Subject: New town bicycle for our shops

Hello,

We sell and repair bicycles in medium-sized towns, and need a step-through city bicycle for people who ride to work and to the shops in ordinary clothes. We expect to sell 20,000 a year. It belongs in the lower half of the market, so cost matters a great deal, but it must be worth repairing.

Riders weigh up to 90 kg and want to sit upright. They carry up to 15 kg behind them and 4 kg in front. Allow for 250 N from each hand on the handlebar, in any direction. The step-over must be no higher than 450 mm. Households share a bicycle, so the saddle needs at least 150 mm of height adjustment without tools. Ready to ride, it should weigh no more than 21 kg and fit a parking bay 2,000 mm long and 700 mm wide. A pedal at its lowest must clear an 80 mm kerb.

Our towns have some hills. At 60 pedal turns a minute, riders should be able to choose 13 km/h or less for climbing and 20 km/h or more on the flat, with no gear step above a fifth. In the dry, 120 N on the front brake lever should slow the laden bicycle by at least 4 m/s². A hard grab of 180 N must not bring either lever to the grip.

It will stand outdoors all year and meet rain and salted roads. Clothes need protection from spray and chain, and the rider needs lights. It must meet ISO 4210, and ISO 11243 for carrying luggage. Our workshops stock 47-559 tyres, so please use those. Chain, brake wear parts, cables, pedals and saddle must also be ordinary stock items.

The maker has tube, sheet, welding, machining, coating and assembly departments, and the usual trade suppliers of castings, forgings, mouldings, composites and bicycle components.

Regards,
Purchasing

**Design reasoning**

**What the bicycle has to carry**

The rider is 90 kg, the luggage 19 kg and the bicycle perhaps 18 kg, so about 127 kg in all. I size the saddle for 1,000 N, the rear carrier for 200 N and the front one for 50 N, all above the stated loads. For the frame I take the whole laden weight, 1,300 N, on the front wheel, as in a hard stop.

The tyre is given: 330 mm radius and 47 mm wide. A 1,100 mm wheelbase makes the bicycle 1,760 mm long. I set the head angle at 71 degrees and the fork offset at 58 mm, which gives a trail of (330 cos 71 − 58) / sin 71 = 52 mm.

**One low tube instead of a triangle**

The step-over rules out a high top tube, so a single tube must join the head to the bottom bracket. It runs low from the seat tube, then turns up to the head on a 180 mm radius. The worst section is just ahead of the gusset, about 0.565 m behind the front axle: 1,300 N × 0.565 m = 735 N m.

A 40 x 2 mm round tube has a section modulus of about 2,160 mm³ and would see 340 MPa, almost the 355 MPa yield of S355. A 50 mm round tube is strong enough but wider than the 35 mm head tube it must be welded to. I choose a flat oval, 65 x 32 x 2 mm. Its modulus is about 4,430 mm³, the stress is 166 MPa, and it lands within the head tube's width. Its top is about 375 mm above the ground at the step. A 28 mm gusset ties it to the seat tube and stays below 400 mm.

Steel suits this frame because it welds readily in jigs and can be repaired. Tubes are sawn or bent cold and coped to fit. The head tube and seat sleeve are bored and the bottom bracket shell is tapped after welding, since the heat moves them. Then the frame is powder coated with the threads masked.

**Saddle and handlebar that people move**

The seat post is 25 mm steel tube with a 3 mm wall, gripped by a slit sleeve, a forged collar and a quick release. Its weakest section is the 22.2 mm pin under the saddle clamp: 1,000 N × 86 mm / 498 mm³ = 173 MPa.

For the stem I compare a clamp on a plain steerer with a quill inside a threaded one. The first needs loose spacers to change the bar's height. The quill slides, so I take it, with a 22 x 3 mm tube jammed by a wedge. One hand pushing and the other pulling gives 250 N × 0.48 m = 120 N m. At the insertion ring that is 174 MPa. The 22 x 2 mm handlebar sees 100 MPa at the clamp.

**Hills without large steps**

A three-speed hub is tidy and could cover both speeds, but its steps are about a third. A six-sprocket freewheel with a derailleur is cheap and stocked everywhere. With 42 teeth in front and 28, 24, 21, 18, 16 and 14 behind, the ratios run from 1.5 to 3.0 and the largest step is 17%. The wheel rolls 2.07 m a turn, so 60 turns a minute gives 11.2 to 22.4 km/h.

A rider's 1,000 N on a 170 mm crank pulls the chain with 1,000 × 170 / 85 = 2,000 N. I put two of the rear hub's three bearings on that side.

**Stopping around a wide tyre and a mudguard**

A calliper on the fork crown would have to reach 97 mm down to the rim, past the mudguard, and long arms flex. Hub brakes keep dry but add cost and mass. I choose long-arm rim brakes, pivoted on studs beside the rim. The pad sits 28 mm from the pivot and the wire 120 mm, so 750 N at each pad needs 175 N in the wire, plus about 14 N for the return springs. The wire is 52 mm from the lever's pivot and the fingers about 85 mm, so the hand gives 116 N, leaving out friction in the housing. With a pad friction of 0.5, the tyre gets 2 × 0.5 × 750 × 279 / 330 = 634 N, or 5.0 m/s² for 127 kg.

With the wire 44 mm from the pivot the hand would give only 98 N, but a hard grab would bring the rear lever to its grip. Between the pads' touch and the grip it would draw 13 mm of wire, and I estimate that the long rear line gives that much at 145 N on the lever, or 145 × 85 / 44 = 280 N in the wire. At 52 mm the lever draws 17 mm. That takes about 280 × 17 / 13 = 366 N in the wire, or 366 × 52 / 85 = 224 N from the hand.

Arms, brackets and blades are aluminium die castings. At this volume the dies pay, and they form the pockets, slots and bosses that would otherwise be milled. They ask for draft and even walls.

**Clean clothes, luggage and light**

The mudguards and chain guard are polypropylene mouldings with 2 mm walls, which cannot rust. The mudguards leave 20 mm over the tyre. A flap of 1 mm polypropylene sheet, which bends at a kerb, is riveted to the lower end of the front one. Steel sleeves take the force of the bolts at crown and bridges, because plastic creeps under a tight screw.

The carriers are bent and welded steel rod. Spread over the rear carrier's five 6 mm cross bars, 200 N gives 40 N × 121 mm / 4 on each, or 57 MPa; a pothole that trebles it gives 171 MPa against 235. The legs are 8 mm rod, because they also hold the load sideways. Battery lamps avoid a dynamo and its wiring.

Rims are rolled from aluminium extrusion; hubs and cranks are forged and machined. I buy tyres, bearings, headset, bottom bracket, chain, freewheel, derailleur, shifter, pads, pedals, saddle, lamps and screws.

**Building it**

Frame, fork, stem and carriers are welded, finished and coated. The headset cups go in, then the fork, bottom bracket and cranks. The rear carrier and mudguards follow, then the built wheels, derailleur and chain. Next come the brake arms, front carrier, stem, handlebar, levers, shifter and grips. Chain guard, pedals, lamps, the seat post with its stop ring and the saddle go on last.

**Check against the brief**

- 20,000 a year: the processes suit it. Price: not costed yet, which must be done before release.
- Rider and luggage: the main tube, post and the rear carrier's bars hold by the sums above. Fork, wheels, cranks, front carrier, the rear carrier's legs, welds and fatigue are to be tested.
- 250 N a hand: bar and quill hold by the sums. Steerer, clamps, stem welds and fatigue are to be tested.
- Step-over 450 mm: met, 375 mm on the tube and under 400 mm on the gusset.
- Saddle adjustment 150 mm without tools: met, about 175 mm of height. A polypropylene ring, pressed on the post under the saddle clamp, ends the travel there. Without it the post would drop 22 mm further, where the collar lies on its thin top and does not grip, and the saddle could swivel under the rider.
- Upright seat: met at the middle setting, grips at 955 mm and seat at about 885 mm. With the saddle fully up, the stem must be raised to its ring to stay level.
- Mass 21 kg: about 18 kg estimated, to be weighed.
- Bay: met, 1,760 x 600 mm.
- Kerb 80 mm: met, 96 mm under a level pedal.
- Gears: met, 11.2 and 22.4 km/h, with steps up to 17%.
- 4 m/s² at 120 N: 5.0 m/s² calculated, to be tested because the pads' friction is assumed and the housing's left out. The housing may take about a fifth of the hand's 196 N in the wire before the brake falls short, so its loss is to be measured. Wet rims will brake less.
- Lever clear of the grip at 180 N: contact calculated at about 224 N at the rear, to be tested because the line's stretch is estimated. That is with the pads freshly set. At 180 N about 3 mm of wire is left, which 0.4 mm of wear on each pad uses up, so I must still work out how often the adjuster has to be turned. The front lever is to be tested.
- Tyres and stock parts: met for those listed. The 10 mm brake studs do not take common 8 mm brake arms, and the 22.0 mm quill and bar are 0.2 mm under the usual size. Worth repairing therefore stays open: either studs, quill and bar change to the usual sizes, together with the parts that fit them, or the maker must keep spares.
- Spray, chain and lights: provided. The front mudguard ends near axle height and alone would catch only the spray that leaves the tyre down to 24° below the axle. Its flap ends 110 mm above the ground and catches spray down to 69°. What leaves lower can still reach the shoes, so riding in the wet must show whether the flap is long enough.
- Weather, ISO 4210 and ISO 11243: to be tested. The head lamp is bought with a white reflector, the tyres with reflective side bands and the pedals with amber reflectors; the red one is on the rear carrier. A plain tyre fitted later needs reflectors on its spokes. At 200 N sideways on its tail, I expect the rear carrier to give about 10 mm.

The headset has no keyed washer, so a mechanic must hold the adjusting race while tightening the locknut.

I will not release the design before the tests named above are passed.

design.py (build123d, millimetres) builds the pieces and their assembly, and ends with product, the parts list, where each made piece names the folder of its shop programs. Its other words: bodies: what moves as one, the first standing still; joins: how the copies of a body hold; joints: a tree, each at 0 in the pose drawn; stops: copies that meet at the end of a range; loops: pins that close a linkage; couples: gears, screws, belts and cables; rolls: how it runs on the floor; springs: their two ends; cables: drawn only; order: each copy with the way it comes from, and how far; show: about six seconds of the product at work; stands: false if it is held, hung or bolted down; along: threaded on before the wire is fixed; seat: steadied by a rider; carries: the load of its use; yearly: how many are made in a year; spec: the ratings, loads, sizes and flows of such a product. Part 1 of 3:

FILE: design.py
"""Step-through city bicycle: 26 inch wheels, six speeds, V-brakes, racks, mudguards and chain guard."""
from collections import namedtuple
from functools import cache
from math import acos, asin, atan2, cos, degrees, pi, radians, sin, sqrt, tan

from build123d import *


X, Y, Z = Vector(1, 0, 0), Vector(0, 1, 0), Vector(0, 0, 1)
RIGHT, LEFT = -1, 1
SIDES = (RIGHT, LEFT)
Bore = namedtuple("Bore", "at along d depth pitch", defaults=(0,))  # a pitch makes it a thread


def polar(r, angle):
    return Vector(r * cos(radians(angle)), r * sin(radians(angle)))


def upright(p, y=0):
    """A point of the side view, y to the left of the middle plane."""
    return Vector(p.X, y, p.Y)


def spot(place, *p):
    return (place * Pos(*p)).position


def way(place, *v):
    return spot(place, *v) - place.position


def both_sides(half):
    """The corners of a symmetric bent rod, from those of its left half."""
    return [*half, *(Vector(p.X, -p.Y, p.Z) for p in reversed(half))]


def through(at, along, d, reach, pitch=0):
    return Bore(Vector(at) - along * reach, along, d, 2 * reach, pitch)


# ---- Layout
TYRE_R, WHEELBASE, HEAD_ANGLE, SEAT_ANGLE, RAKE = 330, 1100, 71, 72, 58
CRANK_X, CRANK_DROP, CRANK_ANGLE = 455, 50, 22
REAR, FRONT = Pos(0, 0, TYRE_R), Pos(WHEELBASE, 0, TYRE_R)
BRACKET = REAR * Pos(CRANK_X, 0, -CRANK_DROP)
FORK_LEAN, SEAT_LEAN = Rot(0, HEAD_ANGLE - 90, 0), Rot(0, SEAT_ANGLE - 90, 0)
STEER, SEAT = FRONT * FORK_LEAN * Pos(-RAKE, 0, 0), BRACKET * SEAT_LEAN
ACROSS = Rot(90, 0, 0)  # lays a side view upright, with its z to the drive side
HEAD_UP, FORWARD, SEAT_UP = way(STEER, Z), way(STEER, X), way(SEAT, Z)
REAR_HALF, FRONT_HALF, DROPOUT_T, SLOT_DEPTH = 67.5, 50, 5, 14  # hub spacings 135 and 100
DROPOUT_SLOT, FOLD = DROPOUT_T + 0.1, 1.5  # sheet is folded with a mean radius of FOLD thicknesses

# ---- Frame
HEAD_D, HEAD_FOOT, HEAD_LENGTH, CUP_D = 35, 406, 146, 30  # 1 inch headset with 30.0 cup seats
SHELL_D, SHELL_HALF, THREAD_D, THREAD_PITCH = 40, 34, 34.8, 1.058  # 68 shell, 1.370 inch x 24 tpi, left-handed on the drive side
SEAT_D, SEAT_LENGTH, WALL, THICK_WALL = 35, 392, 1.5, 2
MAIN_DEEP, MAIN_WIDE, MAIN_WALL, MAIN_BEND = 65, 32, 2, 180  # flat oval tube
GUSSET_D, CHAIN_STAY_D, SEAT_STAY_D, STAY_BEND, BRIDGE_D = 28, 18, 16, 60, 12
STUD_Y = 42  # V-brake studs 84 apart
HEAD_JOINT = spot(STEER, 0, 0, 497) - BRACKET.position
MAIN_LINE = [SEAT_UP * 42, Vector(177, 0, 78), HEAD_JOINT]
MAIN_LOW, MAIN_HIGH = (MAIN_LINE[1] - MAIN_LINE[0]).normalized(), (MAIN_LINE[2] - MAIN_LINE[1]).normalized()
MAIN_PATH = [MAIN_LINE[0], MAIN_LINE[1], HEAD_JOINT + MAIN_HIGH * 8]
MAIN_COPES = [through(MAIN_LINE[0], SEAT_UP, SEAT_D, 50), through((0, 0, 0), Y, SHELL_D, 30), *(through(HEAD_JOINT + FORWARD * x, HEAD_UP, HEAD_D, 70) for x in (0, 13))]  # the last pass clears the offcut
SEAT_COPE = [through((0, 0, 0), Y, SHELL_D, 30)]
GUSSET = BRACKET * Pos(SEAT_UP * 111) * Rot(0, 104, 0)
GUSSET_LENGTH = 125
GUSSET_COPES = [through((0, 0, 0), way(GUSSET.inverse(), SEAT_UP), SEAT_D, 30),
                Bore(spot(GUSSET.inverse() * BRACKET, MAIN_LINE[0] + MAIN_LOW.cross(Y) * (MAIN_DEEP - MAIN_WIDE) / 2), way(GUSSET.inverse(), MAIN_LOW), MAIN_WIDE, 130)]
HEAD_OUT = [(HEAD_D, 0), (HEAD_D, HEAD_LENGTH)]
HEAD_IN = [(CUP_D, 0), (CUP_D, HEAD_LENGTH)]
SHELL_OUT = [(SHELL_D, -SHELL_HALF), (SHELL_D, SHELL_HALF)]
SHELL_IN = [(THREAD_D, -SHELL_HALF), (THREAD_D, -16), (33.7, -16), (33.7, 16), (THREAD_D, 16), (THREAD_D, SHELL_HALF)]
SHELL_DRAINS = [Bore(polar(SHELL_D / 2 + 1, a), polar(-1, a), 6, 7) for a in (180 - SEAT_ANGLE, -90)]  # the seat tube drains through the shell
POST_D, NECK_D, SLEEVE_TOP, SLIT, SLIT_DEPTH = 25, 28.5, 34, 2, 26  # 25.0 seat post
SLEEVE_OUT = [(31.9, -45), (31.9, 0), (SEAT_D, 0), (SEAT_D, 2), (NECK_D, 7), (NECK_D, SLEEVE_TOP)]  # a neck welded into the seat tube
SLEEVE_IN = [(POST_D + 0.2, -45), (POST_D + 0.2, SLEEVE_TOP)]

STAY_Y = REAR_HALF + DROPOUT_T / 2
STAY_FOOT_Y = STAY_Y + 2  # the stays are set outward on the dropouts, to clear the smallest sprocket and its chain
STAY_ROOT_Y = 18  # the chain stays leave a land for their welds inside the shell's faces, and clear the chainring
CHAIN_STAY_SLOPE, SEAT_STAY_SLOPE = -degrees(atan2(CRANK_DROP, CRANK_X)), 50
CHAIN_STAY_END, SEAT_STAY_END = polar(30, CHAIN_STAY_SLOPE), Vector(33, 18)
GUARD_R, GUARD_T, STRAP_T, STRAP_W = 352, 2, 2, 16  # mudguards, and the rear rack's strap
UPPER_BRIDGE_ANGLE = 45  # both bridges lie between the stays
UPPER_BRIDGE_R, LOWER_BRIDGE_R = GUARD_R + STRAP_T + BRIDGE_D / 2, GUARD_R + BRIDGE_D / 2
SEAT_JOINT = spot(SEAT, 0, 0, 372) - REAR.position
LOWER_BRIDGE_Y = 36


def chain_stay_path(side):
    return [upright(CHAIN_STAY_END, side * STAY_FOOT_Y), upright(polar(325, CHAIN_STAY_SLOPE), side * 40), Vector(CRANK_X, side * STAY_ROOT_Y, -CRANK_DROP)]


def seat_stay_path(side):
    kink, bridge = SEAT_STAY_END + polar(270, SEAT_STAY_SLOPE), polar(UPPER_BRIDGE_R, UPPER_BRIDGE_ANGLE)
    level = [SEAT_STAY_END + polar(190, SEAT_STAY_SLOPE), kink, bridge + (bridge - kink).normalized() * 24]
    foot = [upright(SEAT_STAY_END + polar(s, SEAT_STAY_SLOPE), side * STAY_FOOT_Y) for s in (0, 35)]
    return [*foot, *(upright(p, side * STUD_Y) for p in level), SEAT_JOINT + Y * side * 7]


def on_path(a, b, x):
    return a + (b - a) * ((x - a.X) / (b.X - a.X))


CHAIN_STAY_COPE = [through((CRANK_X, 0, -CRANK_DROP), Y, SHELL_D, 45)]
SEAT_STAY_COPE = [through(SEAT_JOINT, SEAT_UP, SEAT_D, 25)]
UPPER_BRIDGE = REAR * Rot(0, -UPPER_BRIDGE_ANGLE, 0) * Pos(UPPER_BRIDGE_R, 0, 0)
LOWER_BRIDGE = REAR * Rot(0, -CHAIN_STAY_SLOPE, 0) * Pos(LOWER_BRIDGE_R, 0, 0)


def bridge_bores(place, path, stay_d):
    """A cope for the stay at each end, and the hole for the mudguard's screw."""
    legs = [[spot(place.inverse() * REAR, p) for p in path(side)[-3:]] for side in SIDES]
    legs = [(a, b) if b.X > 0 else (b, c) for a, b, c in legs]
    return [*(through(on_path(a, b, 0), (b - a).normalized(), stay_d, 12) for a, b in legs), through((0, 0, 0), X, 5.5, 8)]


UPPER_BRIDGE_BORES = bridge_bores(UPPER_BRIDGE, seat_stay_path, SEAT_STAY_D)
LOWER_BRIDGE_BORES = bridge_bores(LOWER_BRIDGE, chain_stay_path, CHAIN_STAY_D)
AXLE_D, AXLE_SLOT, AXLE_SLOT_ANGLE = 10, 10.3, -70  # M10 x 1 axles
RACK_EYE, STAY_EYE = Vector(2, 27), Vector(-14, 19)
HANGER, HANGER_R, STOP_R, STOP_ANGLE = Vector(-10, -28), 8.5, 13, -115  # standard derailleur hanger: 30 from the axle, its stop 25 degrees behind the plumb line
DROPOUT_TAPS = [Bore(p + Z * DROPOUT_T, -Z, 5, DROPOUT_T, 0.8) for p in (RACK_EYE, STAY_EYE)]
HANGER_TAP = [Bore(HANGER + Z * DROPOUT_T, -Z, 10, DROPOUT_T, 1)]  # derailleur hanger, M10 x 1
GUIDE_D, GUIDE_WALL, GUIDE_HALF = 8, 1, 5  # welded guides for the cable housings


def guides(a, b, tube_d, angle, *steps):
    """Along a tube's axis from a towards b: x away from the tube, z the way the cable runs."""
    return [Location(Plane(a, (b - a).cross(Y), b - a)) * Rot(0, 0, angle) * Pos((tube_d + GUIDE_D) / 2, 0, s) for s in steps]


MAIN_AXIS = [spot(BRACKET, p) for p in MAIN_LINE[:0:-1]]
BRAKE_GUIDES = [*guides(*MAIN_AXIS, MAIN_WIDE, -90, 80, 400), *guides(SEAT.position, spot(SEAT, Z), SEAT_D, -45, 140, 280)]
GEAR_GUIDES = [*guides(*(p - MAIN_HIGH.cross(Y) * (MAIN_DEEP - MAIN_WIDE) / 2 for p in MAIN_AXIS), MAIN_WIDE, -37, 180, 400),
               *guides(*(spot(REAR, p) for p in chain_stay_path(RIGHT)[1::-1]), CHAIN_STAY_D, 45, 35, 235)]

# ---- Fork, along the steering axis from the height of the axle
CROWN_D, CROWN_WALL, CROWN_FOOT, CROWN_TOP, CROWN_BOLT, STEERER_TOP = 32, 2.5, 356, 392, 372, 579
STEERER_D, RACE_SEAT, QUILL_D = 25.4, 26.5, 22
STEERER_OUT = [(26.9, CROWN_FOOT), (26.9, CROWN_TOP), (RACE_SEAT, CROWN_TOP), (RACE_SEAT, CROWN_TOP + 7), (STEERER_D, CROWN_TOP + 9), (STEERER_D, STEERER_TOP)]
STEERER_IN = [(19.7, CROWN_FOOT), (19.7, 474), (QUILL_D + 0.1, 474), (QUILL_D + 0.1, STEERER_TOP)]  # bored for the quill
CROWN_HOLE = [through((0, 0, CROWN_BOLT), X, 6.5, 18)]
BLADE_D, BLADE_BEND, BLADE_RAKE, BLADE_SLOPE = 25, 50, 400, 110  # the blades do not taper
BLADE_END, FRONT_RACK_EYE, FRONT_STAY_EYE = polar(32, BLADE_SLOPE), Vector(18, 23), Vector(-23, 3)
BLADE_COPE = [through((0, 0, CROWN_BOLT), Z, CROWN_D, 30)]
FORK_END_TAPS = [Bore(p + Z * DROPOUT_T, -Z, 5, DROPOUT_T, 0.8) for p in (FRONT_RACK_EYE, FRONT_STAY_EYE)]
KEEPER = 16  # the safety washer hooks into a hole above the slot, and keeps the wheel in if its nuts slacken
KEEPER_HOLE = [Bore(Y * KEEPER, Z, 6, DROPOUT_T)]


def blade_path(side):
    knee = RAKE * tan(radians(180 - BLADE_SLOPE))
    return [Vector(0, 0, 381), Vector(0, side * STUD_Y, 361), Vector(0, side * STUD_Y, knee), upright(BLADE_END + X * RAKE, side * (FRONT_HALF + DROPOUT_T / 2))]


# ---- Stem, handlebar and levers
STEM_D, STEM_FOOT, STEM_TOP, QUILL_FOOT, QUILL_TOP, QUILL_WALL, WEDGE_LENGTH, WEDGE_SLOPE = 28, 586, 632, 505, 621, 3, 26, 45
QUILL_MARK, POST_MARK, MARK_W, MARK_DEPTH = 55, 69, 1.5, 0.2  # rings that show the least insertion, from the lower ends
STEM_OUT = [(STEM_D - 3, STEM_FOOT), (STEM_D, STEM_FOOT + 4), (STEM_D, STEM_TOP - 1), (STEM_D - 2, STEM_TOP)]
STEM_IN = [(QUILL_D + 0.1, STEM_FOOT), (QUILL_D + 0.1, QUILL_TOP), (8.5, QUILL_TOP), (8.5, QUILL_TOP + 4), (14, QUILL_TOP + 4), (14, STEM_TOP)]
WEDGE_TAP = [Bore((0, 0, -WEDGE_LENGTH), Z, 8, WEDGE_LENGTH + 5, 1.25)]  # the expander bolt is M8
REACH_D, REACH_LENGTH, REACH_LEAN = 25, 66, 60
REACH = STEER * Pos(0, 0, 606) * Rot(0, REACH_LEAN, 0)
REACH_COPE = [through((0, 0, 0), way(Rot(0, -REACH_LEAN, 0), Z), STEM_D, 35)]
BAR_D, BAR_BEND, CLAMP_T, CLAMP_GAP, CLAMP_SCREW = 22, 60, 14, 1, 17.5  # no bulge at the clamp
CLAMP = REACH * Pos(0, 0, REACH_LENGTH + CLAMP_T + CLAMP_GAP)
BAR = Pos(CLAMP.position)
BAR_PATH = both_sides([Vector(-46, 290, 10), Vector(-8, 112, 14), Vector(0, 45, 0)])
CLAMP_SEAT = through((0, 0, 0), Y, BAR_D, 20)
CLAMP_TAPS, CAP_HOLES = ([Bore((x, 0, -CLAMP_GAP), -Z, d, CLAMP_T, pitch) for x in (-CLAMP_SCREW, CLAMP_SCREW)] for d, pitch in ((6, 1), (6.6, 0)))
GRIP_BORE, GRIP_END, GRIP_RIB = BAR_D - 1, 33, 17
GRIP_LENGTH, LEVER_AT, LEVER_DIP = {RIGHT: 85, LEFT: 118}, {RIGHT: -164, LEFT: -136}, 27
LEVER_PIVOT, LEVER_WIRE, LEVER_FLOOR, LEVER_HALF, LEVER_T, LEVER_W = Vector(22, 0, 8.5), 74, 3, 8, 7, 15
LEVER_PINCH, LEVER_SEAT = Vector(-20, 0, LEVER_W / 2), LEVER_HALF - 0.08
NIPPLE = Vector(LEVER_WIRE, 12)  # takes the 7 x 6 barrel of a standard brake wire
SOCKET, ADJUSTER_D, LOCK_RING_H = 13, 7, 4  # a slotted boss for an M7 x 1 barrel adjuster, which screws out 9 as the pads wear
LEVER_BRACKET_BORES = [through((0, 0, LEVER_W / 2), Z, BAR_D, 9), through(LEVER_PIVOT, Y, 5.1, 9), Bore((LEVER_WIRE, 0, -SOCKET), Z, ADJUSTER_D, SOCKET + LEVER_FLOOR, 1),
                       Bore(LEVER_PINCH + Y * LEVER_HALF, -Y, 5.5, LEVER_HALF - 1), Bore(LEVER_PINCH - Y * LEVER_HALF, Y, 5, LEVER_HALF - 1, 0.8)]
LEVER_BORES = [through((LEVER_PIVOT.X, LEVER_PIVOT.Z), Z, 5.2, 5), through(NIPPLE, Z, 7.2, 5)]


def bar_end(side):
    """At the end of the bar: z outward, x towards the lever."""
    end, knee = BAR_PATH[::side][:2]
    out = (end - knee).normalized()
    ahead = upright(polar(1, -LEVER_DIP))
    return BAR * Location(Plane(end, ahead - out * ahead.dot(out), out))


# ---- Seat
POST_TOP, POST_LENGTH, PIN_D = 612, 300, 22.2  # 7/8 inch pin for the saddle clamp
POST_DROP = POST_TOP - 46 - SEAT_LENGTH - SLEEVE_TOP  # until the post's ring meets the sleeve, with the collar still on the full width
POST_RING_OUT = [(28.4, -46), (28, -24)]  # fills the room under the saddle's clamp
POST_RING_IN = [(POST_D, -46), (PIN_D - 0.1, -36), (PIN_D - 0.2, -24)]
POST_OUT = [(POST_D, -POST_LENGTH), (POST_D, -46), (PIN_D, -36), (PIN_D, 0)]
POST_IN = [(19, -POST_LENGTH), (19, 0)]
COLLAR_H, COLLAR_HALF, RELEASE_LENGTH = 16, 17, 35
COLLAR_PINCH, COLLAR_SLIT = Vector(-19.5, 0, COLLAR_H / 2), 4
COLLAR_BORES = [through((0, 0, COLLAR_H / 2), Z, NECK_D, 10), Bore(COLLAR_PINCH - Y * COLLAR_HALF, Y, 6.5, COLLAR_HALF - 1), Bore(COLLAR_PINCH + Y * COLLAR_HALF, -Y, 6, COLLAR_HALF - 1, 1)]
COLLAR = SEAT * Pos(0, 0, SEAT_LENGTH + SLEEVE_TOP - COLLAR_H)
SADDLE = Pos(spot(SEAT, 0, 0, POST_TOP)) * Rot(0, -7, 0)
SADDLE_ROWS = [(-134, 20, 44, 62), (-128, 52, 33, 73), (-108, 84, 25, 81), (-76, 96, 17, 80), (-42, 86, 6, 75), (-8, 60, 8, 72),
               (28, 40, 22, 74), (70, 31, 27, 80), (102, 27, 28, 79), (119, 19, 33, 68), (125, 8, 41, 55)]  # x, half width, bottom, top

# ---- Wheels, with z to the drive side
SPOKES, CROSS_ANGLE, SPOKE_D, SPOKE_LENGTH, ELBOW, NECK = 36, 60, 2, 260, 2, 4.5  # laced three-cross, the elbows lying against the flanges
FLANGE_D, FLANGE_T, SPOKE_CIRCLE, RIM_IN, RIM_BED, BEAD_R, RIM_OUT, RIM_HALF = 59, 3, 26, 266, 3, 279.5, 285.5, 12.5  # 559 bead seat
RIM_SIDE = [(RIM_IN, 4.5), (269.3, 9.5), (273.5, RIM_HALF), (RIM_OUT, RIM_HALF), (RIM_OUT, 10), (284, 10), (283.5, 10.8), (BEAD_R, 10.8), (BEAD_R, 9.6), (274, 10), (271.5, 8), (RIM_IN + RIM_BED, 4)]
TREAD_BLOCKS = 72
RIM_SECTION = [*RIM_SIDE, *((r, -z) for r, z in reversed(RIM_SIDE))]
SPOKE_ANGLES = [(k + 0.5) * 360 / SPOKES for k in range(SPOKES)]
RIM_HOLES = [Bore(polar(275, a), polar(-1, a), d, 10) for a, d in [(0, 8.5), *((a, 4.6) for a in SPOKE_ANGLES)]]
SPOKE_HEAD, HEAD_HEIGHT, SPOKE_PITCH, SPACER_D, SPACER_WALL = 3.8, 1.2, 0.45, 14, 1.9
SPOKE_PATH = [Vector(0, 0, -NECK - HEAD_HEIGHT), Vector(0, 0, 0), Vector(SPOKE_LENGTH, 0, 0)]
BEARING_D, BEARING_W, SPACER, LOCKNUT, FREEWHEEL_SEAT = 26, 8, 4, 5, 27
BEARING_SEAT = BEARING_D - 0.015  # N7 seats for 6000 ball bearings
HUB_D, BARREL_D, HUB_BORE, HUB_DRAFT, HUB_ROOT, HUB_STEP, HUB_STOCK = 34, 24, 18, 14, 8, 44, 1
Hub = namedtuple("Hub", "left right flanges half valve rows")  # rows of bearings on the drive side: two share the chain's pull
FRONT_HUB = Hub(-41, 41, (-29.5, 29.5), FRONT_HALF, -53, 1)
REAR_HUB = Hub(-58.5, 37, (-34.5, 20.5), REAR_HALF, 66, 2)
FRONT_WHEEL, REAR_WHEEL = FRONT * ACROSS * Rot(0, 0, FRONT_HUB.valve), REAR * ACROSS * Rot(0, 0, REAR_HUB.valve)


def hub_ends(hub):
    """The turned outline of each end, from the end to the flange's rim, which is bevelled for the spokes."""
    a, b = hub.flanges[0] - FLANGE_T / 2, hub.flanges[1] + FLANGE_T / 2
    nose = [(THREAD_D - 1.6, hub.right), (THREAD_D, hub.right - 0.8), (THREAD_D, FREEWHEEL_SEAT + 2), (32.8, FREEWHEEL_SEAT + 2), (32.8, FREEWHEEL_SEAT), (44, FREEWHEEL_SEAT), (44, b)]  # freewheel thread
    return ([(HUB_D, hub.left), (HUB_D, a), (2 * SPOKE_CIRCLE + 1, a), (FLANGE_D, a + 1)],
            [*(nose if hub is REAR_HUB else [(HUB_D, hub.right), (HUB_D, b)]), (2 * SPOKE_CIRCLE + 1, b), (FLANGE_D, b - 1)])


def hub_shoulders(hub):
    return hub.left + BEARING_W, hub.right - hub.rows * BEARING_W


def hub_inside(hub):
    a, b = hub_shoulders(hub)
    return [(BEARING_D + 0.6, hub.left), (BEARING_SEAT, hub.left + 0.6), (BEARING_SEAT, a), (HUB_BORE, a), (HUB_BORE, b), (BEARING_SEAT, b), (BEARING_SEAT, hub.right - 0.6), (BEARING_D + 0.6, hub.right)]


def hub_holes(hub):
    return [through(spoke_hole(hub, k), Z if k % 2 == 0 else -Z, 2.8, FLANGE_T / 2 + 0.5) for k in range(SPOKES)]


def spoke_hole(hub, k):
    return polar(SPOKE_CIRCLE, SPOKE_ANGLES[k] + (CROSS_ANGLE if k % 4 < 2 else -CROSS_ANGLE)) + Z * hub.flanges[k % 2]


def lacing(hub):
    """The place of each spoke and of its nipple. The heads face in and out by turns."""
    for k, angle in enumerate(SPOKE_ANGLES):
        hole, seat = spoke_hole(hub, k), polar(RIM_IN + RIM_BED / 2, angle)
        run = (seat - hole).normalized()
        neck = (Z - run * run.Z).normalized() * (1 if k % 4 in (1, 2) else -1)
        elbow = hole + neck * (NECK - FLANGE_T / 2 - 0.25)
        run = (seat - elbow).normalized()
        lean = acos(run.dot(polar(1, angle)))
        yield Location(Plane(elbow, run, neck - run * neck.dot(run))), Location(Plane(seat + run * (RIM_BED / 2 / cos(lean) + 3 * tan(lean)), z_dir=run))


def axle_outside(hub):
    end, (a, b) = hub.half + 18, hub_shoulders(hub)
    return [(AXLE_D - 1.6, -end), (AXLE_D, -end + 0.8), (AXLE_D, a), (13, a), (13, b), (AXLE_D, b), (AXLE_D, end - 0.8), (AXLE_D - 1.6, end)]


LONG_SPACER = REAR_HALF - LOCKNUT - REAR_HUB.right

# ---- Drive, as side views with z to the drive side
PITCH, RING_TEETH, RING_T, CHAIN_LINE, PULLEY_TEETH = 12.7, 42, 2, 47.5, 11  # 1/2 x 3/32 inch chain
SPROCKETS, SPROCKET_STEP, GEAR = (28, 24, 21, 18, 16, 14), 5.5, 3  # tooth counts
CRANK_LENGTH, CRANK_MID, CRANK_T, CRANK_HUB, HUB_END = 170, 81, 14, {RIGHT: 44, LEFT: 33}, 45.5
SQUARE, SQUARE_TAPER, SQUARE_CORNER, SPINDLE_END = 12.65, 2, 2, 61  # JIS square taper on a 122 spindle

CRANK_DRAW, CRANK_SEAT = 1, SPINDLE_END + 3  # the bolt has drawn the crank on past its first touch, and can draw it 3 further
SPIGOT_D, NOTCH_D, NOTCHES, STAKE_D = 39, 6, 12, 43  # the chainring is staked onto a notched spigot
PEDAL_THREAD, PEDAL_PITCH = 14.29, 1.27  # 9/16 inch x 20 tpi, left-handed on the left
CRANK_FACE, RING_FACE = CRANK_MID + CRANK_T / 2, CHAIN_LINE + RING_T / 2
CRANK_BORES = [Bore((0, 0, CRANK_FACE), -Z, 21, CRANK_FACE - CRANK_SEAT), Bore((0, 0, CRANK_SEAT), -Z, 12, 22), Bore((CRANK_LENGTH, 0, CRANK_FACE), -Z, PEDAL_THREAD, CRANK_T, PEDAL_PITCH),
               Bore((0, 0, CRANK_FACE), -Z, 22, 18, 1)]  # M22 x 1 for the standard crank puller
CRANKS = {RIGHT: BRACKET * ACROSS * Rot(0, 0, CRANK_ANGLE), LEFT: BRACKET * ACROSS * Rot(0, 0, CRANK_ANGLE) * Rot(0, 180, 0)}

PEDALS = {side: CRANKS[side] * Pos(CRANK_LENGTH, 0, CRANK_FACE) for side in SIDES}
GUIDE_PULLEY, TENSION_PULLEY, CAGE_SWING = Vector(36, -92), Vector(22, -182), [-10, 25]  # the cage swings forward for the larger sprockets
LINKAGE, LINK_RUN, LINK_RISE, LINK_PINS = Pos(-32, -60) * Rot(0, 0, -15), 50, -8, (70, 86)
CABLE_STOP, CABLE_ANCHOR, DRUM_R = Vector(-8, -11, 65), Vector(40, -11, 83), 17  # the gear wire crosses the parallelogram
LINK_LENGTH, LINK_YAW = sqrt(LINK_RUN**2 + LINK_RISE**2), degrees(atan2(LINK_RISE, LINK_RUN))
COVER_FACE, COVER_T, COVER_LIP, COVER_BACK, COVER_R, COVER_WINDOW, COVER_TAIL, COVER_SEAM = 68, 2, 61, 41, 105, 68, -338, -298
STRUT_T, STRUT_HEIGHT = 5, 47
STRUT = REAR * ACROSS * Rot(0, 0, CHAIN_STAY_SLOPE) * Pos(123, CHAIN_STAY_D / 2, COVER_FACE - COVER_T - STRUT_T)
STRUT_TAP = [Bore((0, STRUT_HEIGHT, STRUT_T), -Z, 5, STRUT_T, 0.8)]
DIMPLE_D, DIMPLE_DEPTH = 11, 2.5  # the guard's front screw is sunk, out of the crank's way
COVER_SCREWS = [polar(106, 180 - SEAT_ANGLE) + Z * (COVER_FACE - DIMPLE_DEPTH), spot((BRACKET * ACROSS).inverse() * STRUT, 0, STRUT_HEIGHT, STRUT_T + COVER_T)]
STANDOFF_D, STANDOFF_LENGTH = 10, COVER_SCREWS[0].Z - COVER_T - SEAT_D / 2
STANDOFF_TAP = [Bore((0, 0, STANDOFF_LENGTH), -Z, 5, 14, 0.8)]


def pitch_radius(teeth):
    return PITCH / 2 / sin(pi / teeth) if teeth == RING_TEETH else teeth * PITCH / 2 / pi


@cache
def chain_run():
    """The chain's line, its pins, and for each wheel the angle of a pin that lies on it."""
    wheels = [(Vector(CRANK_X, -CRANK_DROP), pitch_radius(RING_TEETH)), (Vector(0, 0), pitch_radius(SPROCKETS[GEAR])),
              (GUIDE_PULLEY, -pitch_radius(PULLEY_TEETH)), (TENSION_PULLEY, pitch_radius(PULLEY_TEETH))]
    leave = [degrees(atan2((b - a).Y, (b - a).X) - acos((r - q) / (b - a).length)) for (a, r), (b, q) in zip(wheels, wheels[1:] + wheels[:1])]
    edges = []
    for k, (centre, r) in enumerate(wheels):
        wrap = (leave[k] - leave[k - 1]) % 360 - 360 * (r < 0)
        after, q = wheels[(k + 1) % 4]
        edges += [Edge.make_three_point_arc(*(centre + polar(r, leave[k - 1] + wrap * f) for f in (0, 0.5, 1))), Edge.make_line(centre + polar(r, leave[k]), after + polar(q, leave[k]))]
    loop = Wire(edges)
    links, first = 2 * round(loop.length / PITCH / 2), radians((CRANK_ANGLE - leave[-1]) % 360) * wheels[0][1] / loop.length
    pins = [loop @ ((first + k / links) % 1) for k in range(links)]
    seated = [min(pins, key=lambda p: (p - edges[2 * k] @ 0.5).length) - centre for k, (centre, r) in enumerate(wheels)]
    return loop, pins, [degrees(atan2(p.Y, p.X)) for p in seated]


# ---- Brakes, as seen along the studs: x outward, y up the arm, z off the stud's flange
STUD_FLANGE, ARBOR, ARM_T, ARM_W, PAD_HEIGHT, ARM_LENGTH = 3, 15, 16, 19, 28, 120  # the arms are seen from the side
STUD_FOOT = {BLADE_D: 4.5, SEAT_STAY_D: 2}  # the front brake stands ahead of the carrier's nuts
STUD_FOOT_D = {BLADE_D: 16, SEAT_STAY_D: 12}  # the front brake pulls hardest, and has the wider welded foot
PAD_R, PAD_GAP, ARM_SWING, LEVER_SWING = 279.3, 1.2, 2.2, 10.2
ARM_MID, ARM_WEB, ARM_EYE, EYE_T, WIRE_GROOVE = ARBOR + 0.2 + ARM_T / 2, 4, Vector(7, ARM_LENGTH), 8, 4.6
STUD_D, ARBOR_D, STUD_TOP = 10, 12, ARM_MID + ARM_T / 2 + 0.2
TRIM_TIP, TRIM_LENGTH = Vector(-11, 42), 25  # the centring screw bears on the spring's hook and sets its preload
ARM_BORES = [through((0, 0, 0), Z, STUD_D, 9), Bore(ARM_EYE + Z * EYE_T / 2, -Z, 6, EYE_T, 1), Bore((ARM_W / 2, TRIM_TIP.Y), -X, 4, ARM_W, 0.7)]
SPRING_D, SPRING_WRAP, SPRING_PITCH, SPRING_BEND, SPRING_HOLE, SPRING_PRELOAD = 2.8, 7.9, 3, 5.6, 6, 24  # braking winds the coils tighter
SPRING_HOOK = TRIM_TIP - X * SPRING_D / 2
SPRING_TURNS = 2.5 + (atan2(SPRING_HOOK.Y, SPRING_HOOK.X) - acos(SPRING_WRAP / SPRING_HOOK.length)) / 2 / pi
STIRRUP_T, STIRRUP_W, STIRRUP_REACH = 2, 15, 23  # a yoke astride the arm takes the guide tube's thrust
STIRRUP_PATH = [Vector(x, 0, s * (EYE_T + STIRRUP_T) / 2) for x, s in ((9, 1), (-STIRRUP_REACH, 1), (-STIRRUP_REACH, -1), (9, -1))]
STIRRUP_HOLES = [through((0, 0, p.Z), Z, 6.5, 2) for p in STIRRUP_PATH[::3]]
KEYHOLE_D, KEYHOLE_SLOT = 4, 2  # the guide tube's nose is drawn back and the wire lifted out, so that the arms open for the tyre
Brake = namedtuple("Brake", "place tube pad_turn")


def brake_on(place, tube_d, axle_x):
    """Sets the studs along two tubes so that the pads meet the rim's side."""
    flange = tube_d / 2 + STUD_FOOT[tube_d] + STUD_FLANGE
    off = axle_x - flange - ARM_MID
    return Brake(place * Pos(flange, 0, sqrt(PAD_R**2 - off**2) - PAD_HEIGHT) * Rot(90, 90, 0), tube_d, degrees(asin(off / PAD_R)))


STAY_NORMAL = polar(1, SEAT_STAY_SLOPE + 90)
STAY_OFFSET = SEAT_STAY_END.dot(STAY_NORMAL)
FRONT_BRAKE = brake_on(STEER, BLADE_D, RAKE)
REAR_BRAKE = brake_on(REAR * Pos(upright(STAY_NORMAL * STAY_OFFSET)) * Rot(0, 90 - SEAT_STAY_SLOPE, 180), SEAT_STAY_D, -STAY_OFFSET)
BRAKES = (FRONT_BRAKE, REAR_BRAKE)


def stud_outside(tube_d):
    foot = -STUD_FLANGE - STUD_FOOT[tube_d] - tube_d / 4
    return [(STUD_FOOT_D[tube_d], foot), (STUD_FOOT_D[tube_d], -STUD_FLANGE), (26, -STUD_FLANGE), (26, 0), (ARBOR_D, 0), (ARBOR_D, ARBOR), (STUD_D - 0.12, ARBOR), (STUD_D - 0.12, STUD_TOP)]


def stud_bores(tube_d):
    return [Bore((0, 0, STUD_TOP), -Z, 6, 14, 1), through((0, 0, -STUD_FLANGE - STUD_FOOT[tube_d] - tube_d / 2), Y, tube_d, 10),
            *(Bore((x, SPRING_HOLE, -STUD_FLANGE), Z, SPRING_D + 0.2, STUD_FLANGE) for x in (-SPRING_WRAP, SPRING_WRAP))]


def spring_legs(hand):
    """The corners from the stud's flange to the coils, and from the coils to the hook's end."""
    top = SPRING_BEND + SPRING_TURNS * SPRING_PITCH
    foot = [Vector(-SPRING_WRAP, y, z) for y, z in ((SPRING_HOLE, -STUD_FLANGE), (SPRING_HOLE, SPRING_BEND), (0, SPRING_BEND))]
    hook = [polar(-SPRING_WRAP, 360 * SPRING_TURNS) + Z * top, SPRING_HOOK + Z * top, SPRING_HOOK + Z * (ARM_MID + 6)]
    return [[Vector(hand * p.X, p.Y, p.Z) for p in leg] for leg in (foot, hook)]


def stud(brake, hand):
    return brake.place * Pos(hand * STUD_Y, 0, 0)


def arm(brake, hand):
    return stud(brake, hand) * Pos(0, 0, ARM_MID) * Rot(0, 90 - 90 * hand, 0)


def arm_eye(brake, hand):
    return stud(brake, hand) * Pos(hand * ARM_EYE.X, ARM_EYE.Y, ARM_MID)


ARMS = [(brake, hand) for brake in BRAKES for hand in (-1, 1)]

# ---- Mudguards, as side views about the axles
GUARD_EDGE = 333
GUARD_SIDE = [(GUARD_EDGE - 7, 28), (340, 27.3), (348, 22), (GUARD_R, 13)]
FRONT_ARC, REAR_ARC, FRONT_STAY_ANGLE, REAR_STAY_ANGLE = (92, 185), (-10, 150), 169, 131
WIRE_D, EYE_R, CLIP_W, CLIP_T, CLIP_FOLD, CLIP_REACH, LUG_T = 4, 4.6, 12, 1, 1.3, 10, 3
LIMITER_D, LIMITER_FLANGE = 8, {5: (11, 1), 6: (14, 1.5)}  # steel sleeves take the screws' force through the plastic
CLIP_TURN = degrees(CLIP_REACH / GUARD_R)
FLAP_W, FLAP_LENGTH, FLAP_RIVET = 50, 220, 7  # hangs from axle height to 110 above the ground, as thick as the clips, whose rivets it shares
CLIP_PATH = [Vector(x, 0, z) for x, z in [(-6, 0.5), (CLIP_REACH - 2.5, 0.5), (CLIP_REACH - 2.5, 4.4), (CLIP_REACH + 2.5, 4.4), (CLIP_REACH + 2.5, 0.6)]]
CLIP_HOLE = [through((0, 0, 0), Z, 4.1, 2)]
FORK_VIEW = (FRONT * ACROSS).inverse() * STEER
FRONT_GUARD_HOLES = [Bore(polar(GUARD_R + 1, FRONT_STAY_ANGLE - CLIP_TURN), polar(-1, FRONT_STAY_ANGLE - CLIP_TURN), 4.1, 5),
                     through(spot(FORK_VIEW, -CROWN_D / 2, 0, CROWN_BOLT), way(FORK_VIEW, X), LIMITER_D + 0.1, 5),
                     *(Bore(polar(GUARD_R + 1, 180) + Z * (s * FLAP_RIVET), polar(-1, 180), 4.1, 5) for s in SIDES)]
REAR_GUARD_HOLES = [Bore(polar(GUARD_R + 1, a), polar(-1, a), d, 5) for a, d in ((REAR_STAY_ANGLE - CLIP_TURN, 4.1), (UPPER_BRIDGE_ANGLE, LIMITER_D + 0.1), (CHAIN_STAY_SLOPE, LIMITER_D + 0.1))]
FRONT_STAY_AT = spot(Rot(0, 0, 90 - HEAD_ANGLE), FRONT_STAY_EYE)


def guard_stay_path(eye, half, angle):
    top = polar(GUARD_R + WIRE_D / 2, angle)
    u = (top - eye).normalized() * EYE_R
    n, y = Z.cross(u), half + DROPOUT_T + WIRE_D / 2
    return both_sides([*(upright(eye + p, y) for p in (u + n * 0.08, u - n, -u - n, n - u, n + u * 8)), upright(top - u * 3.5, 35), upright(top, 22)])


FRONT_STAY_PATH, REAR_STAY_PATH = guard_stay_path(FRONT_STAY_AT, FRONT_HALF, FRONT_STAY_ANGLE), guard_stay_path(STAY_EYE, REAR_HALF, REAR_STAY_ANGLE)
STAY_BENDS = (EYE_R,) * 3 + (8,) * 6 + (EYE_R,) * 3


def on_guard(wheel, angle, r=GUARD_R):
    """On a mudguard's crown: z outward, x against the wheel's turn."""
    return wheel * Rot(0, 90 - angle, 0) * Pos(0, 0, r) * Rot(0, 0, 180)


CLIPS = [on_guard(FRONT, FRONT_STAY_ANGLE - CLIP_TURN), on_guard(REAR, REAR_STAY_ANGLE - CLIP_TURN)]
FLAP = on_guard(FRONT, 180)  # its x points down
FLAP_RIVETS = [FLAP * Pos(0, s * FLAP_RIVET, 0) for s in SIDES]
FLAP_HOLES = [through((0, s * FLAP_RIVET, 0), Z, 4.1, 2) for s in SIDES]

# ---- Racks
LOOP_D, ROD_D, THIN_D, ROD_BEND, FOOT_T, SEAM = 8, 6, 5, 14, 4, 0.2
LEG_D = 8
RACK_VIEW = Pos(0, 0, 366) * Rot(0, 4.4, 0)
RACK = REAR * RACK_VIEW
LEG_Y = REAR_HALF + DROPOUT_T - LEG_D / 2
RACK_HALF, RACK_TAIL, RACK_NOSE, BAR_Z = LEG_Y - (LOOP_D + LEG_D) / 2, -198, 182, -(LOOP_D + ROD_D) / 2
RACK_BARS, RACK_BAR_HALF = [-100 + 58 * k for k in range(5)], RACK_HALF + 2
LOOP_PATH = both_sides([Vector(RACK_TAIL, SEAM, 0), Vector(RACK_TAIL, RACK_HALF, 0), Vector(RACK_NOSE, RACK_HALF, 0)])
LOOP_BENDS = (20, 50, 50, 20)
RAIL_HALF, RAIL_Z = 35, (THIN_D - LOOP_D) / 2
RAIL_PATH = both_sides([Vector(RACK_BARS[-1] + 10, RAIL_HALF, RAIL_Z), Vector(-165, RAIL_HALF, RAIL_Z), Vector(-204, RAIL_HALF, 16)])
LEG_PATH = [spot(RACK_VIEW, -127, 0, 2), Vector(-19, 0, 43), Vector(21, 0, 43), spot(RACK_VIEW, 116, 0, 2)]
FOOT_HOLE = [through((0, 0, 0), Z, 5.5, 5)]
STRAP_R, STRAP_X = GUARD_R + STRAP_T / 2, RACK_BARS[-1] + (ROD_D + STRAP_T) / 2
STRAP_PATH = [upright(polar(STRAP_R, UPPER_BRIDGE_ANGLE) + polar(12, UPPER_BRIDGE_ANGLE - 90)), upright(polar(STRAP_R / cos(radians(10)), UPPER_BRIDGE_ANGLE + 10)),
              spot(RACK_VIEW, STRAP_X, 0, -28.3), spot(RACK_VIEW, STRAP_X, 0, -2)]
STRAP_BENDS = (STRAP_R, 5)
STRAP_HOLE = [through(upright(polar(STRAP_R, UPPER_BRIDGE_ANGLE)), upright(polar(1, UPPER_BRIDGE_ANGLE)), 5.5, 3)]
PLATE_T, PLATE_W, REAR_LAMP_X, LAMP_SCREWS = 2, 66, -152, (-25, 25)  # a rack lamp's two M5, 50 apart
PLATE_Z = -(LOOP_D + PLATE_T) / 2
PLATE_TAIL, PLATE_DROP, REFLECTOR_Z = -214, 19, -16  # the flap carries the reflector, and the lamp shines under it
PLATE_PATH = [Vector(-140, 0, PLATE_Z), Vector(PLATE_TAIL, 0, PLATE_Z), Vector(PLATE_TAIL, 0, PLATE_Z - PLATE_DROP)]
PLATE_HOLES = [*(through((REAR_LAMP_X, y, PLATE_Z), Z, 5.5, 2) for y in LAMP_SCREWS), through((PLATE_TAIL, 0, REFLECTOR_Z), X, 5.5, 2)]
CARRIER_VIEW = Pos(88, 0, 398) * Rot(0, 13, 0)
CARRIER = STEER * CARRIER_VIEW
CARRIER_HALF, CARRIER_LENGTH, CARRIER_BARS, HOOK_R, NUT_H = 50, 180, (30, 85, 140), 6.2, 6
CARRIER_BAR_HALF, HOOK_X = CARRIER_HALF + 2, CROWN_D / 2 + NUT_H + ROD_D / 2
CARRIER_PATH = both_sides([*(spot(CARRIER_VIEW, x, y, 0) for x, y in ((CARRIER_LENGTH, SEAM), (CARRIER_LENGTH, CARRIER_HALF), (0, CARRIER_HALF))),
                           Vector(61, 42, 436), Vector(HOOK_X, HOOK_R, 410), Vector(HOOK_X, HOOK_R, CROWN_BOLT - HOOK_R)])
CARRIER_BENDS = (25, 15, 12, 12, HOOK_R, HOOK_R, 12, 12, 15, 25)
TONGUE_T, TONGUE_W, TONGUE_Z, FRONT_LAMP_X = 4, 22, -36, 212
LAMP_PIVOT = Vector(0, 0, 12)  # the head lamp is dipped about the cross bolt of its foot
TONGUE_X = CARRIER_BARS[-1] + (ROD_D + TONGUE_T) / 2
TONGUE_PATH = [Vector(FRONT_LAMP_X + 9, 0, TONGUE_Z), Vector(TONGUE_X, 0, TONGUE_Z), Vector(TONGUE_X, 0, -1)]
TONGUE_HOLE = [through((FRONT_LAMP_X, 0, TONGUE_Z), Z, 5.5, 3)]
FLAT_LENGTH, FLAT_HOLE, HOOP_HOLE, HOOP_BEND = 17, 8, 5.3, 18
HOOP_FOOT = upright(FRONT_RACK_EYE + X * RAKE)
HOOP_RUN = spot(CARRIER_VIEW, 197, 0, TONGUE_Z - (TONGUE_T + ROD_D) / 2) - HOOP_FOOT
HOOP = STEER * Location(Plane(HOOP_FOOT, Y.cross(HOOP_RUN), HOOP_RUN))
HOOP_Y = FRONT_HALF + DROPOUT_T + 0.2 * ROD_D
HOOP_PATH = both_sides([Vector(0, HOOP_Y, -FLAT_HOLE), Vector(0, HOOP_Y, HOOP_RUN.length)])


# ---- Shapes that many pieces share
def centre_line(points, radius):
    """Straights, and an arc at each corner; one radius, or one for each."""
    edges, last = [], points[0]
    for a, b, c, r in zip(points, points[1:], points[2:], radius if isinstance(radius, tuple) else [radius] * len(points)):
        u, v = (b - a).normalized(), (c - b).normalized()
        lead = r * tan(radians(u.get_angle(v)) / 2)
        if (b - u * lead - last).length > 0.001:
            edges.append(Edge.make_line(last, b - u * lead))
        edges.append(Edge.make_tangent_arc(b - u * lead, u, last := b + v * lead))
    return Wire(edges + [Edge.make_line(last, points[-1])] * ((points[-1] - last).length > 0.001))


def rounded(points, radius):
    with BuildSketch() as sketch:
        with BuildLine():
            FilletPolyline(*points, radius=radius, close=True)
        make_face()
    return sketch.sketch


def drill(bores):
    if bores:
        add([Solid.make_cylinder(b.d / 2, b.depth, Plane(b.at, z_dir=b.along)) for b in bores], mode=Mode.SUBTRACT)


def drilled(blank, bores):
    with BuildPart() as piece:
        add(blank)
        drill(bores)
    return max(piece.solids(), key=lambda s: s.volume)


def bent(points, radius, d, wall=0):
    with BuildPart() as piece:
        with BuildSketch(Plane(points[0], z_dir=points[1] - points[0])):
            Circle(d / 2)
            if wall:
                Circle(d / 2 - wall, mode=Mode.SUBTRACT)
        sweep(path=centre_line(points, radius), clean=False)
    return piece.part


def folded(points, radius, t, width):
    with BuildPart() as piece:
        with BuildSketch(Plane(points[0], Y, points[1] - points[0])):
            Rectangle(width, t)
        sweep(path=centre_line(points, radius))
    return piece.part


def turned(outside, inside=None):
    """Outside and inside are lists of (diameter, z), with z rising."""
    inside = inside or [(0, outside[0][1]), (0, outside[-1][1])]
    with BuildPart() as piece:
        with BuildSketch(Plane.XZ):
            Polygon(*[(d / 2, z) for d, z in outside + inside[::-1]], align=None)
        revolve(axis=Axis.Z)
    return piece.part


def tube(d, wall, z0, z1):
    return turned([(d, z0), (d, z1)], [(d - 2 * wall, z0), (d - 2 * wall, z1)] if wall else None)


def marked(d, z):
    """The outline of a shallow ring above z."""
    return [(d, z), (d - 2 * MARK_DEPTH, z), (d - 2 * MARK_DEPTH, z + MARK_W), (d, z + MARK_W)]


def cross_rod(d, half, wall=0):
    with BuildPart() as piece:
        add(tube(d, wall, -half, half), rotation=(90, 0, 0))
    return piece.part


def plate(sketch, t):
    with BuildPart() as piece:
        extrude(sketch, t, dir=Z)
    return piece.part


def slotted(blank, end, slope):  # the weld that closes the end is not drawn
    """A tube end that takes a dropout."""
    with BuildPart() as piece:
        add(blank)
        with Locations(Pos(end) * Rot(0, -slope, 0)):
            Box(2 * SLOT_DEPTH, DROPOUT_SLOT, 40, mode=Mode.SUBTRACT)
    return piece.part


def tab(end, slope, half):
    """The two corners of a dropout's tongue in such a slot."""
    return [end + polar(SLOT_DEPTH, slope) + polar(s, slope + 90) for s in (-half, half)]


@cache
def toothed(teeth):
    r, roller = pitch_radius(teeth), 4
    gap = [X * r + polar(roller, -114) + polar(5.5, -24), X * r + polar(roller, -114), X * (r - roller), X * r + polar(roller, 114), X * r + polar(roller, 114) + polar(5.5, 24)]
    edges = []
    for k in range(teeth):
        a, b, c, d, e = (p.rotate(Axis.Z, k * 360 / teeth) for p in gap)
        edges += [Edge.make_line(a, b), Edge.make_three_point_arc(b, c, d), Edge.make_line(d, e), Edge.make_line(e, gap[0].rotate(Axis.Z, (k + 1) * 360 / teeth))]
    return Face(Wire(edges))


# ---- Frame
def make_head_tube():  # the cup seats, the shell's threads and the sleeve's bore are finished after the frame is welded
    return turned(HEAD_OUT, HEAD_IN)


def make_main_tube():  # of one depth all along
    with BuildPart() as piece:
        with BuildSketch(Plane(MAIN_PATH[0], MAIN_LOW.cross(Y), MAIN_LOW)):
            SlotOverall(MAIN_DEEP, MAIN_WIDE)
            SlotOverall(MAIN_DEEP - 2 * MAIN_WALL, MAIN_WIDE - 2 * MAIN_WALL, mode=Mode.SUBTRACT)
        sweep(path=centre_line(MAIN_PATH, MAIN_BEND))
    return drilled(piece.part, MAIN_COPES)


def make_seat_tube():
    return drilled(tube(SEAT_D, WALL, 0, SEAT_LENGTH), SEAT_COPE)


def make_seat_sleeve():
    with BuildPart() as piece:
        add(turned(SLEEVE_OUT, SLEEVE_IN))
        with BuildSketch(Plane.YZ), Locations((0, SLEEVE_TOP)):
            SlotOverall(2 * SLIT_DEPTH, SLIT, rotation=90)
        extrude(amount=-SEAT_D, mode=Mode.SUBTRACT)
    return piece.part


def make_bracket_shell():
    return drilled(turned(SHELL_OUT, SHELL_IN), SHELL_DRAINS)


def make_gusset():
    return drilled(tube(GUSSET_D, WALL, 0, GUSSET_LENGTH), GUSSET_COPES)

def make_chain_stay(side):
    blank = bent(chain_stay_path(side), STAY_BEND, CHAIN_STAY_D, WALL)
    return drilled(slotted(blank, upright(CHAIN_STAY_END, side * STAY_Y), CHAIN_STAY_SLOPE), CHAIN_STAY_COPE)


def make_seat_stay(side):
    blank = bent(seat_stay_path(side), STAY_BEND, SEAT_STAY_D, THICK_WALL)
    return drilled(slotted(blank, upright(SEAT_STAY_END, side * STAY_Y), SEAT_STAY_SLOPE), SEAT_STAY_COPE)


def make_upper_bridge():
    return drilled(cross_rod(BRIDGE_D, STUD_Y, WALL), UPPER_BRIDGE_BORES)


def make_lower_bridge():
    return drilled(cross_rod(BRIDGE_D, LOWER_BRIDGE_Y, WALL), LOWER_BRIDGE_BORES)

def dropout_outline(side):
    lobe = [HANGER + p for p in (polar(11, STOP_ANGLE - 40), polar(HANGER_R, STOP_ANGLE), polar(STOP_R, STOP_ANGLE), Vector(9, -14))]
    hanger, radii = ([(-24, -8), *lobe], [9, 6, 1, 1, 8]) if side == RIGHT else ([(-19, -8), (-12, -20), (4, -22)], [9, 9, 0])
    corners = [*tab(CHAIN_STAY_END, CHAIN_STAY_SLOPE, 10), (30, 9), *tab(SEAT_STAY_END, SEAT_STAY_SLOPE, 9), (24, 27), (4, 39), (-25, 24), *hanger, (4.5, -19), (17, -17)]
    with BuildSketch() as sketch:
        add(rounded(corners, [1, 1, 2, 1, 1, 6, 9, 9, *radii, 0, 3]))
        SlotCenterPoint(polar(25, AXLE_SLOT_ANGLE), (0, 0), AXLE_SLOT, mode=Mode.SUBTRACT)
    return sketch.sketch


def make_dropout(side):
    return drilled(plate(dropout_outline(side), DROPOUT_T), DROPOUT_TAPS + HANGER_TAP * (side == RIGHT))


def make_brake_stud(tube_d):
    return drilled(turned(stud_outside(tube_d)), stud_bores(tube_d))


def strut_outline():
    return rounded([(-7, 0), (7, 0), (7, STRUT_HEIGHT + 8), (-7, STRUT_HEIGHT + 8)], [1.5, 1.5, 6, 6])


def make_guard_strut():
    return drilled(plate(strut_outline(), STRUT_T), STRUT_TAP)


def make_guard_standoff():
    return drilled(tube(STANDOFF_D, 0, 0, STANDOFF_LENGTH), STANDOFF_TAP)


def make_cable_guide():
    return tube(GUIDE_D, GUIDE_WALL, -GUIDE_HALF, GUIDE_HALF)


# ---- Fork
def make_steerer():
    return drilled(turned(STEERER_OUT, STEERER_IN), CROWN_HOLE)


def make_crown():
    return drilled(tube(CROWN_D, CROWN_WALL, CROWN_FOOT, CROWN_TOP), CROWN_HOLE)


def make_fork_blade(side):
    path = blade_path(side)
    return drilled(slotted(bent(path, (BLADE_BEND, BLADE_RAKE), BLADE_D, THICK_WALL), path[-1], BLADE_SLOPE), BLADE_COPE)


def fork_end_outline():
    with BuildSketch() as sketch:
        add(rounded([*tab(BLADE_END, BLADE_SLOPE, 13.5), (-22, 17), (-33, 8), (-29, -6), (-12, -16), (14, -16), (29, 29), (6, 34)], [1, 1, 4, 7, 7, 4, 4, 7, 3]))
        SlotCenterPoint((0, -25), (0, 0), AXLE_SLOT, mode=Mode.SUBTRACT)
    return sketch.sketch


def make_fork_end():
    return drilled(plate(fork_end_outline(), DROPOUT_T), FORK_END_TAPS + KEEPER_HOLE)


# ---- Stem, handlebar and levers
def make_quill():
    length, bore = QUILL_TOP - QUILL_FOOT, QUILL_D - 2 * QUILL_WALL
    with BuildPart() as piece:
        add(turned([(QUILL_D, -QUILL_D), *marked(QUILL_D, QUILL_MARK), (QUILL_D, length)], [(bore, -QUILL_D), (bore, length)]))
        split(bisect_by=Plane(Rot(0, WEDGE_SLOPE, 0)), keep=Keep.TOP)
    return piece.part


def make_wedge():
    with BuildPart() as piece:
        add(tube(QUILL_D, 0, -WEDGE_LENGTH, QUILL_D))
        split(bisect_by=Plane(Rot(0, WEDGE_SLOPE, 0)), keep=Keep.BOTTOM)
        drill(WEDGE_TAP)
    return piece.part


def make_stem_head():
    return turned(STEM_OUT, STEM_IN)


def make_stem_reach():
    return drilled(tube(REACH_D, THICK_WALL, 0, REACH_LENGTH), REACH_COPE)


def clamp_forging():
    with BuildPart() as piece:
        with BuildSketch(Plane.XY.offset(-CLAMP_GAP - CLAMP_T / 2)):
            SlotOverall(52, 32)
        extrude(amount=CLAMP_T / 2, both=True, taper=7)
        fillet(piece.edges().group_by(Axis.Z)[0] + piece.edges().group_by(Axis.Z)[-1], 2)
    return piece.part


def make_stem_clamp():
    return drilled(clamp_forging(), [CLAMP_SEAT, *CLAMP_TAPS])


def make_stem_cap():
    return drilled(clamp_forging(), [CLAMP_SEAT, *CAP_HOLES])


def make_handlebar():
    return bent(BAR_PATH, BAR_BEND, BAR_D, THICK_WALL)


def make_grip(side):
    foot = -GRIP_LENGTH[side]
    with BuildPart() as piece:
        add(turned([(GRIP_END, foot), (GRIP_END, foot + 3), (29, foot + 6), (31, foot / 2), (30, -7), (GRIP_END, -4), (GRIP_END, 1), (29, 3)]))
        with Locations([Z * z for z in range(-GRIP_RIB, foot + 10, -GRIP_RIB)]):
            Torus(18.2, 4, mode=Mode.SUBTRACT)
        add(tube(GRIP_BORE, 0, foot, 0), mode=Mode.SUBTRACT)
    return piece.part


def slit_core(d, height):
    """The cast bore of a pinch clamp, with stock for the drill, and its slit."""
    with BuildPart() as core:
        with BuildSketch():
            Circle(d / 2 - 0.3)
            Rectangle(34, 4.4, align=(Align.MAX, Align.CENTER))
        extrude(amount=height, taper=2.5)
    return core.part


def socket_core():
    """The cast bore for the adjuster, and the slot that the wire is laid in through."""
    with BuildPart() as core:
        with BuildSketch(Plane.XY.offset(-SOCKET)), Locations((LEVER_WIRE, 0)):
            Circle(2.8)
            Rectangle(14, 3.6, align=(Align.MIN, Align.CENTER))
        extrude(amount=SOCKET + LEVER_FLOOR, taper=2.5)
    return core.part


def lever_bracket_casting():
    end = LEVER_WIRE + 9
    with BuildPart() as piece:
        with BuildSketch() as plan:
            Circle(15.5)
            add(rounded([(-26.5, -LEVER_HALF), (end, -LEVER_HALF), (end, LEVER_HALF), (-26.5, LEVER_HALF)], 2))
            fillet([v for v in plan.vertices() if abs(v.X) < 15], 2)
        extrude(amount=LEVER_W, taper=1.5)
        with Locations((LEVER_WIRE, 0, 0)):
            add(turned([(13.4, -SOCKET), (14.2, -0.7), (15.6, 0)]))
        with BuildSketch(Plane.XY.offset(LEVER_FLOOR)):
            add(rounded([(16, -3.7), (end + 4, -3.7), (end + 4, 3.7), (16, 3.7)], 1.5))
        extrude(amount=LEVER_W, taper=-3, mode=Mode.SUBTRACT)
        fillet([e for e in piece.edges().filter_by_position(Axis.Z, LEVER_FLOOR - 0.01, LEVER_FLOOR + 0.01) if e.center().X < end - 1], 0.5)
        add([slit_core(BAR_D, LEVER_W), socket_core()], mode=Mode.SUBTRACT)
    return piece.part


def make_lever_bracket():
    return drilled(lever_bracket_casting(), LEVER_BRACKET_BORES)


def drafted(sketch, t, draft):
    with BuildPart() as piece:
        extrude(sketch, t / 2, taper=draft)
        mirror(about=Plane.XY)
    return piece.part


def wire_way():
    """Open to one side, so that the wire goes in with its nipple; it fans out as far as the wire swings."""
    with BuildPart() as core:
        with BuildSketch(Plane.XY.offset(-1)):
            add(rounded([NIPPLE + Vector(p) for p in [(-1, 0), (-4.4, -12), (1.2, -12), (1.2, 0)]], 0.6))
        extrude(amount=1 + LEVER_T / 2, taper=-4)
    return core.part
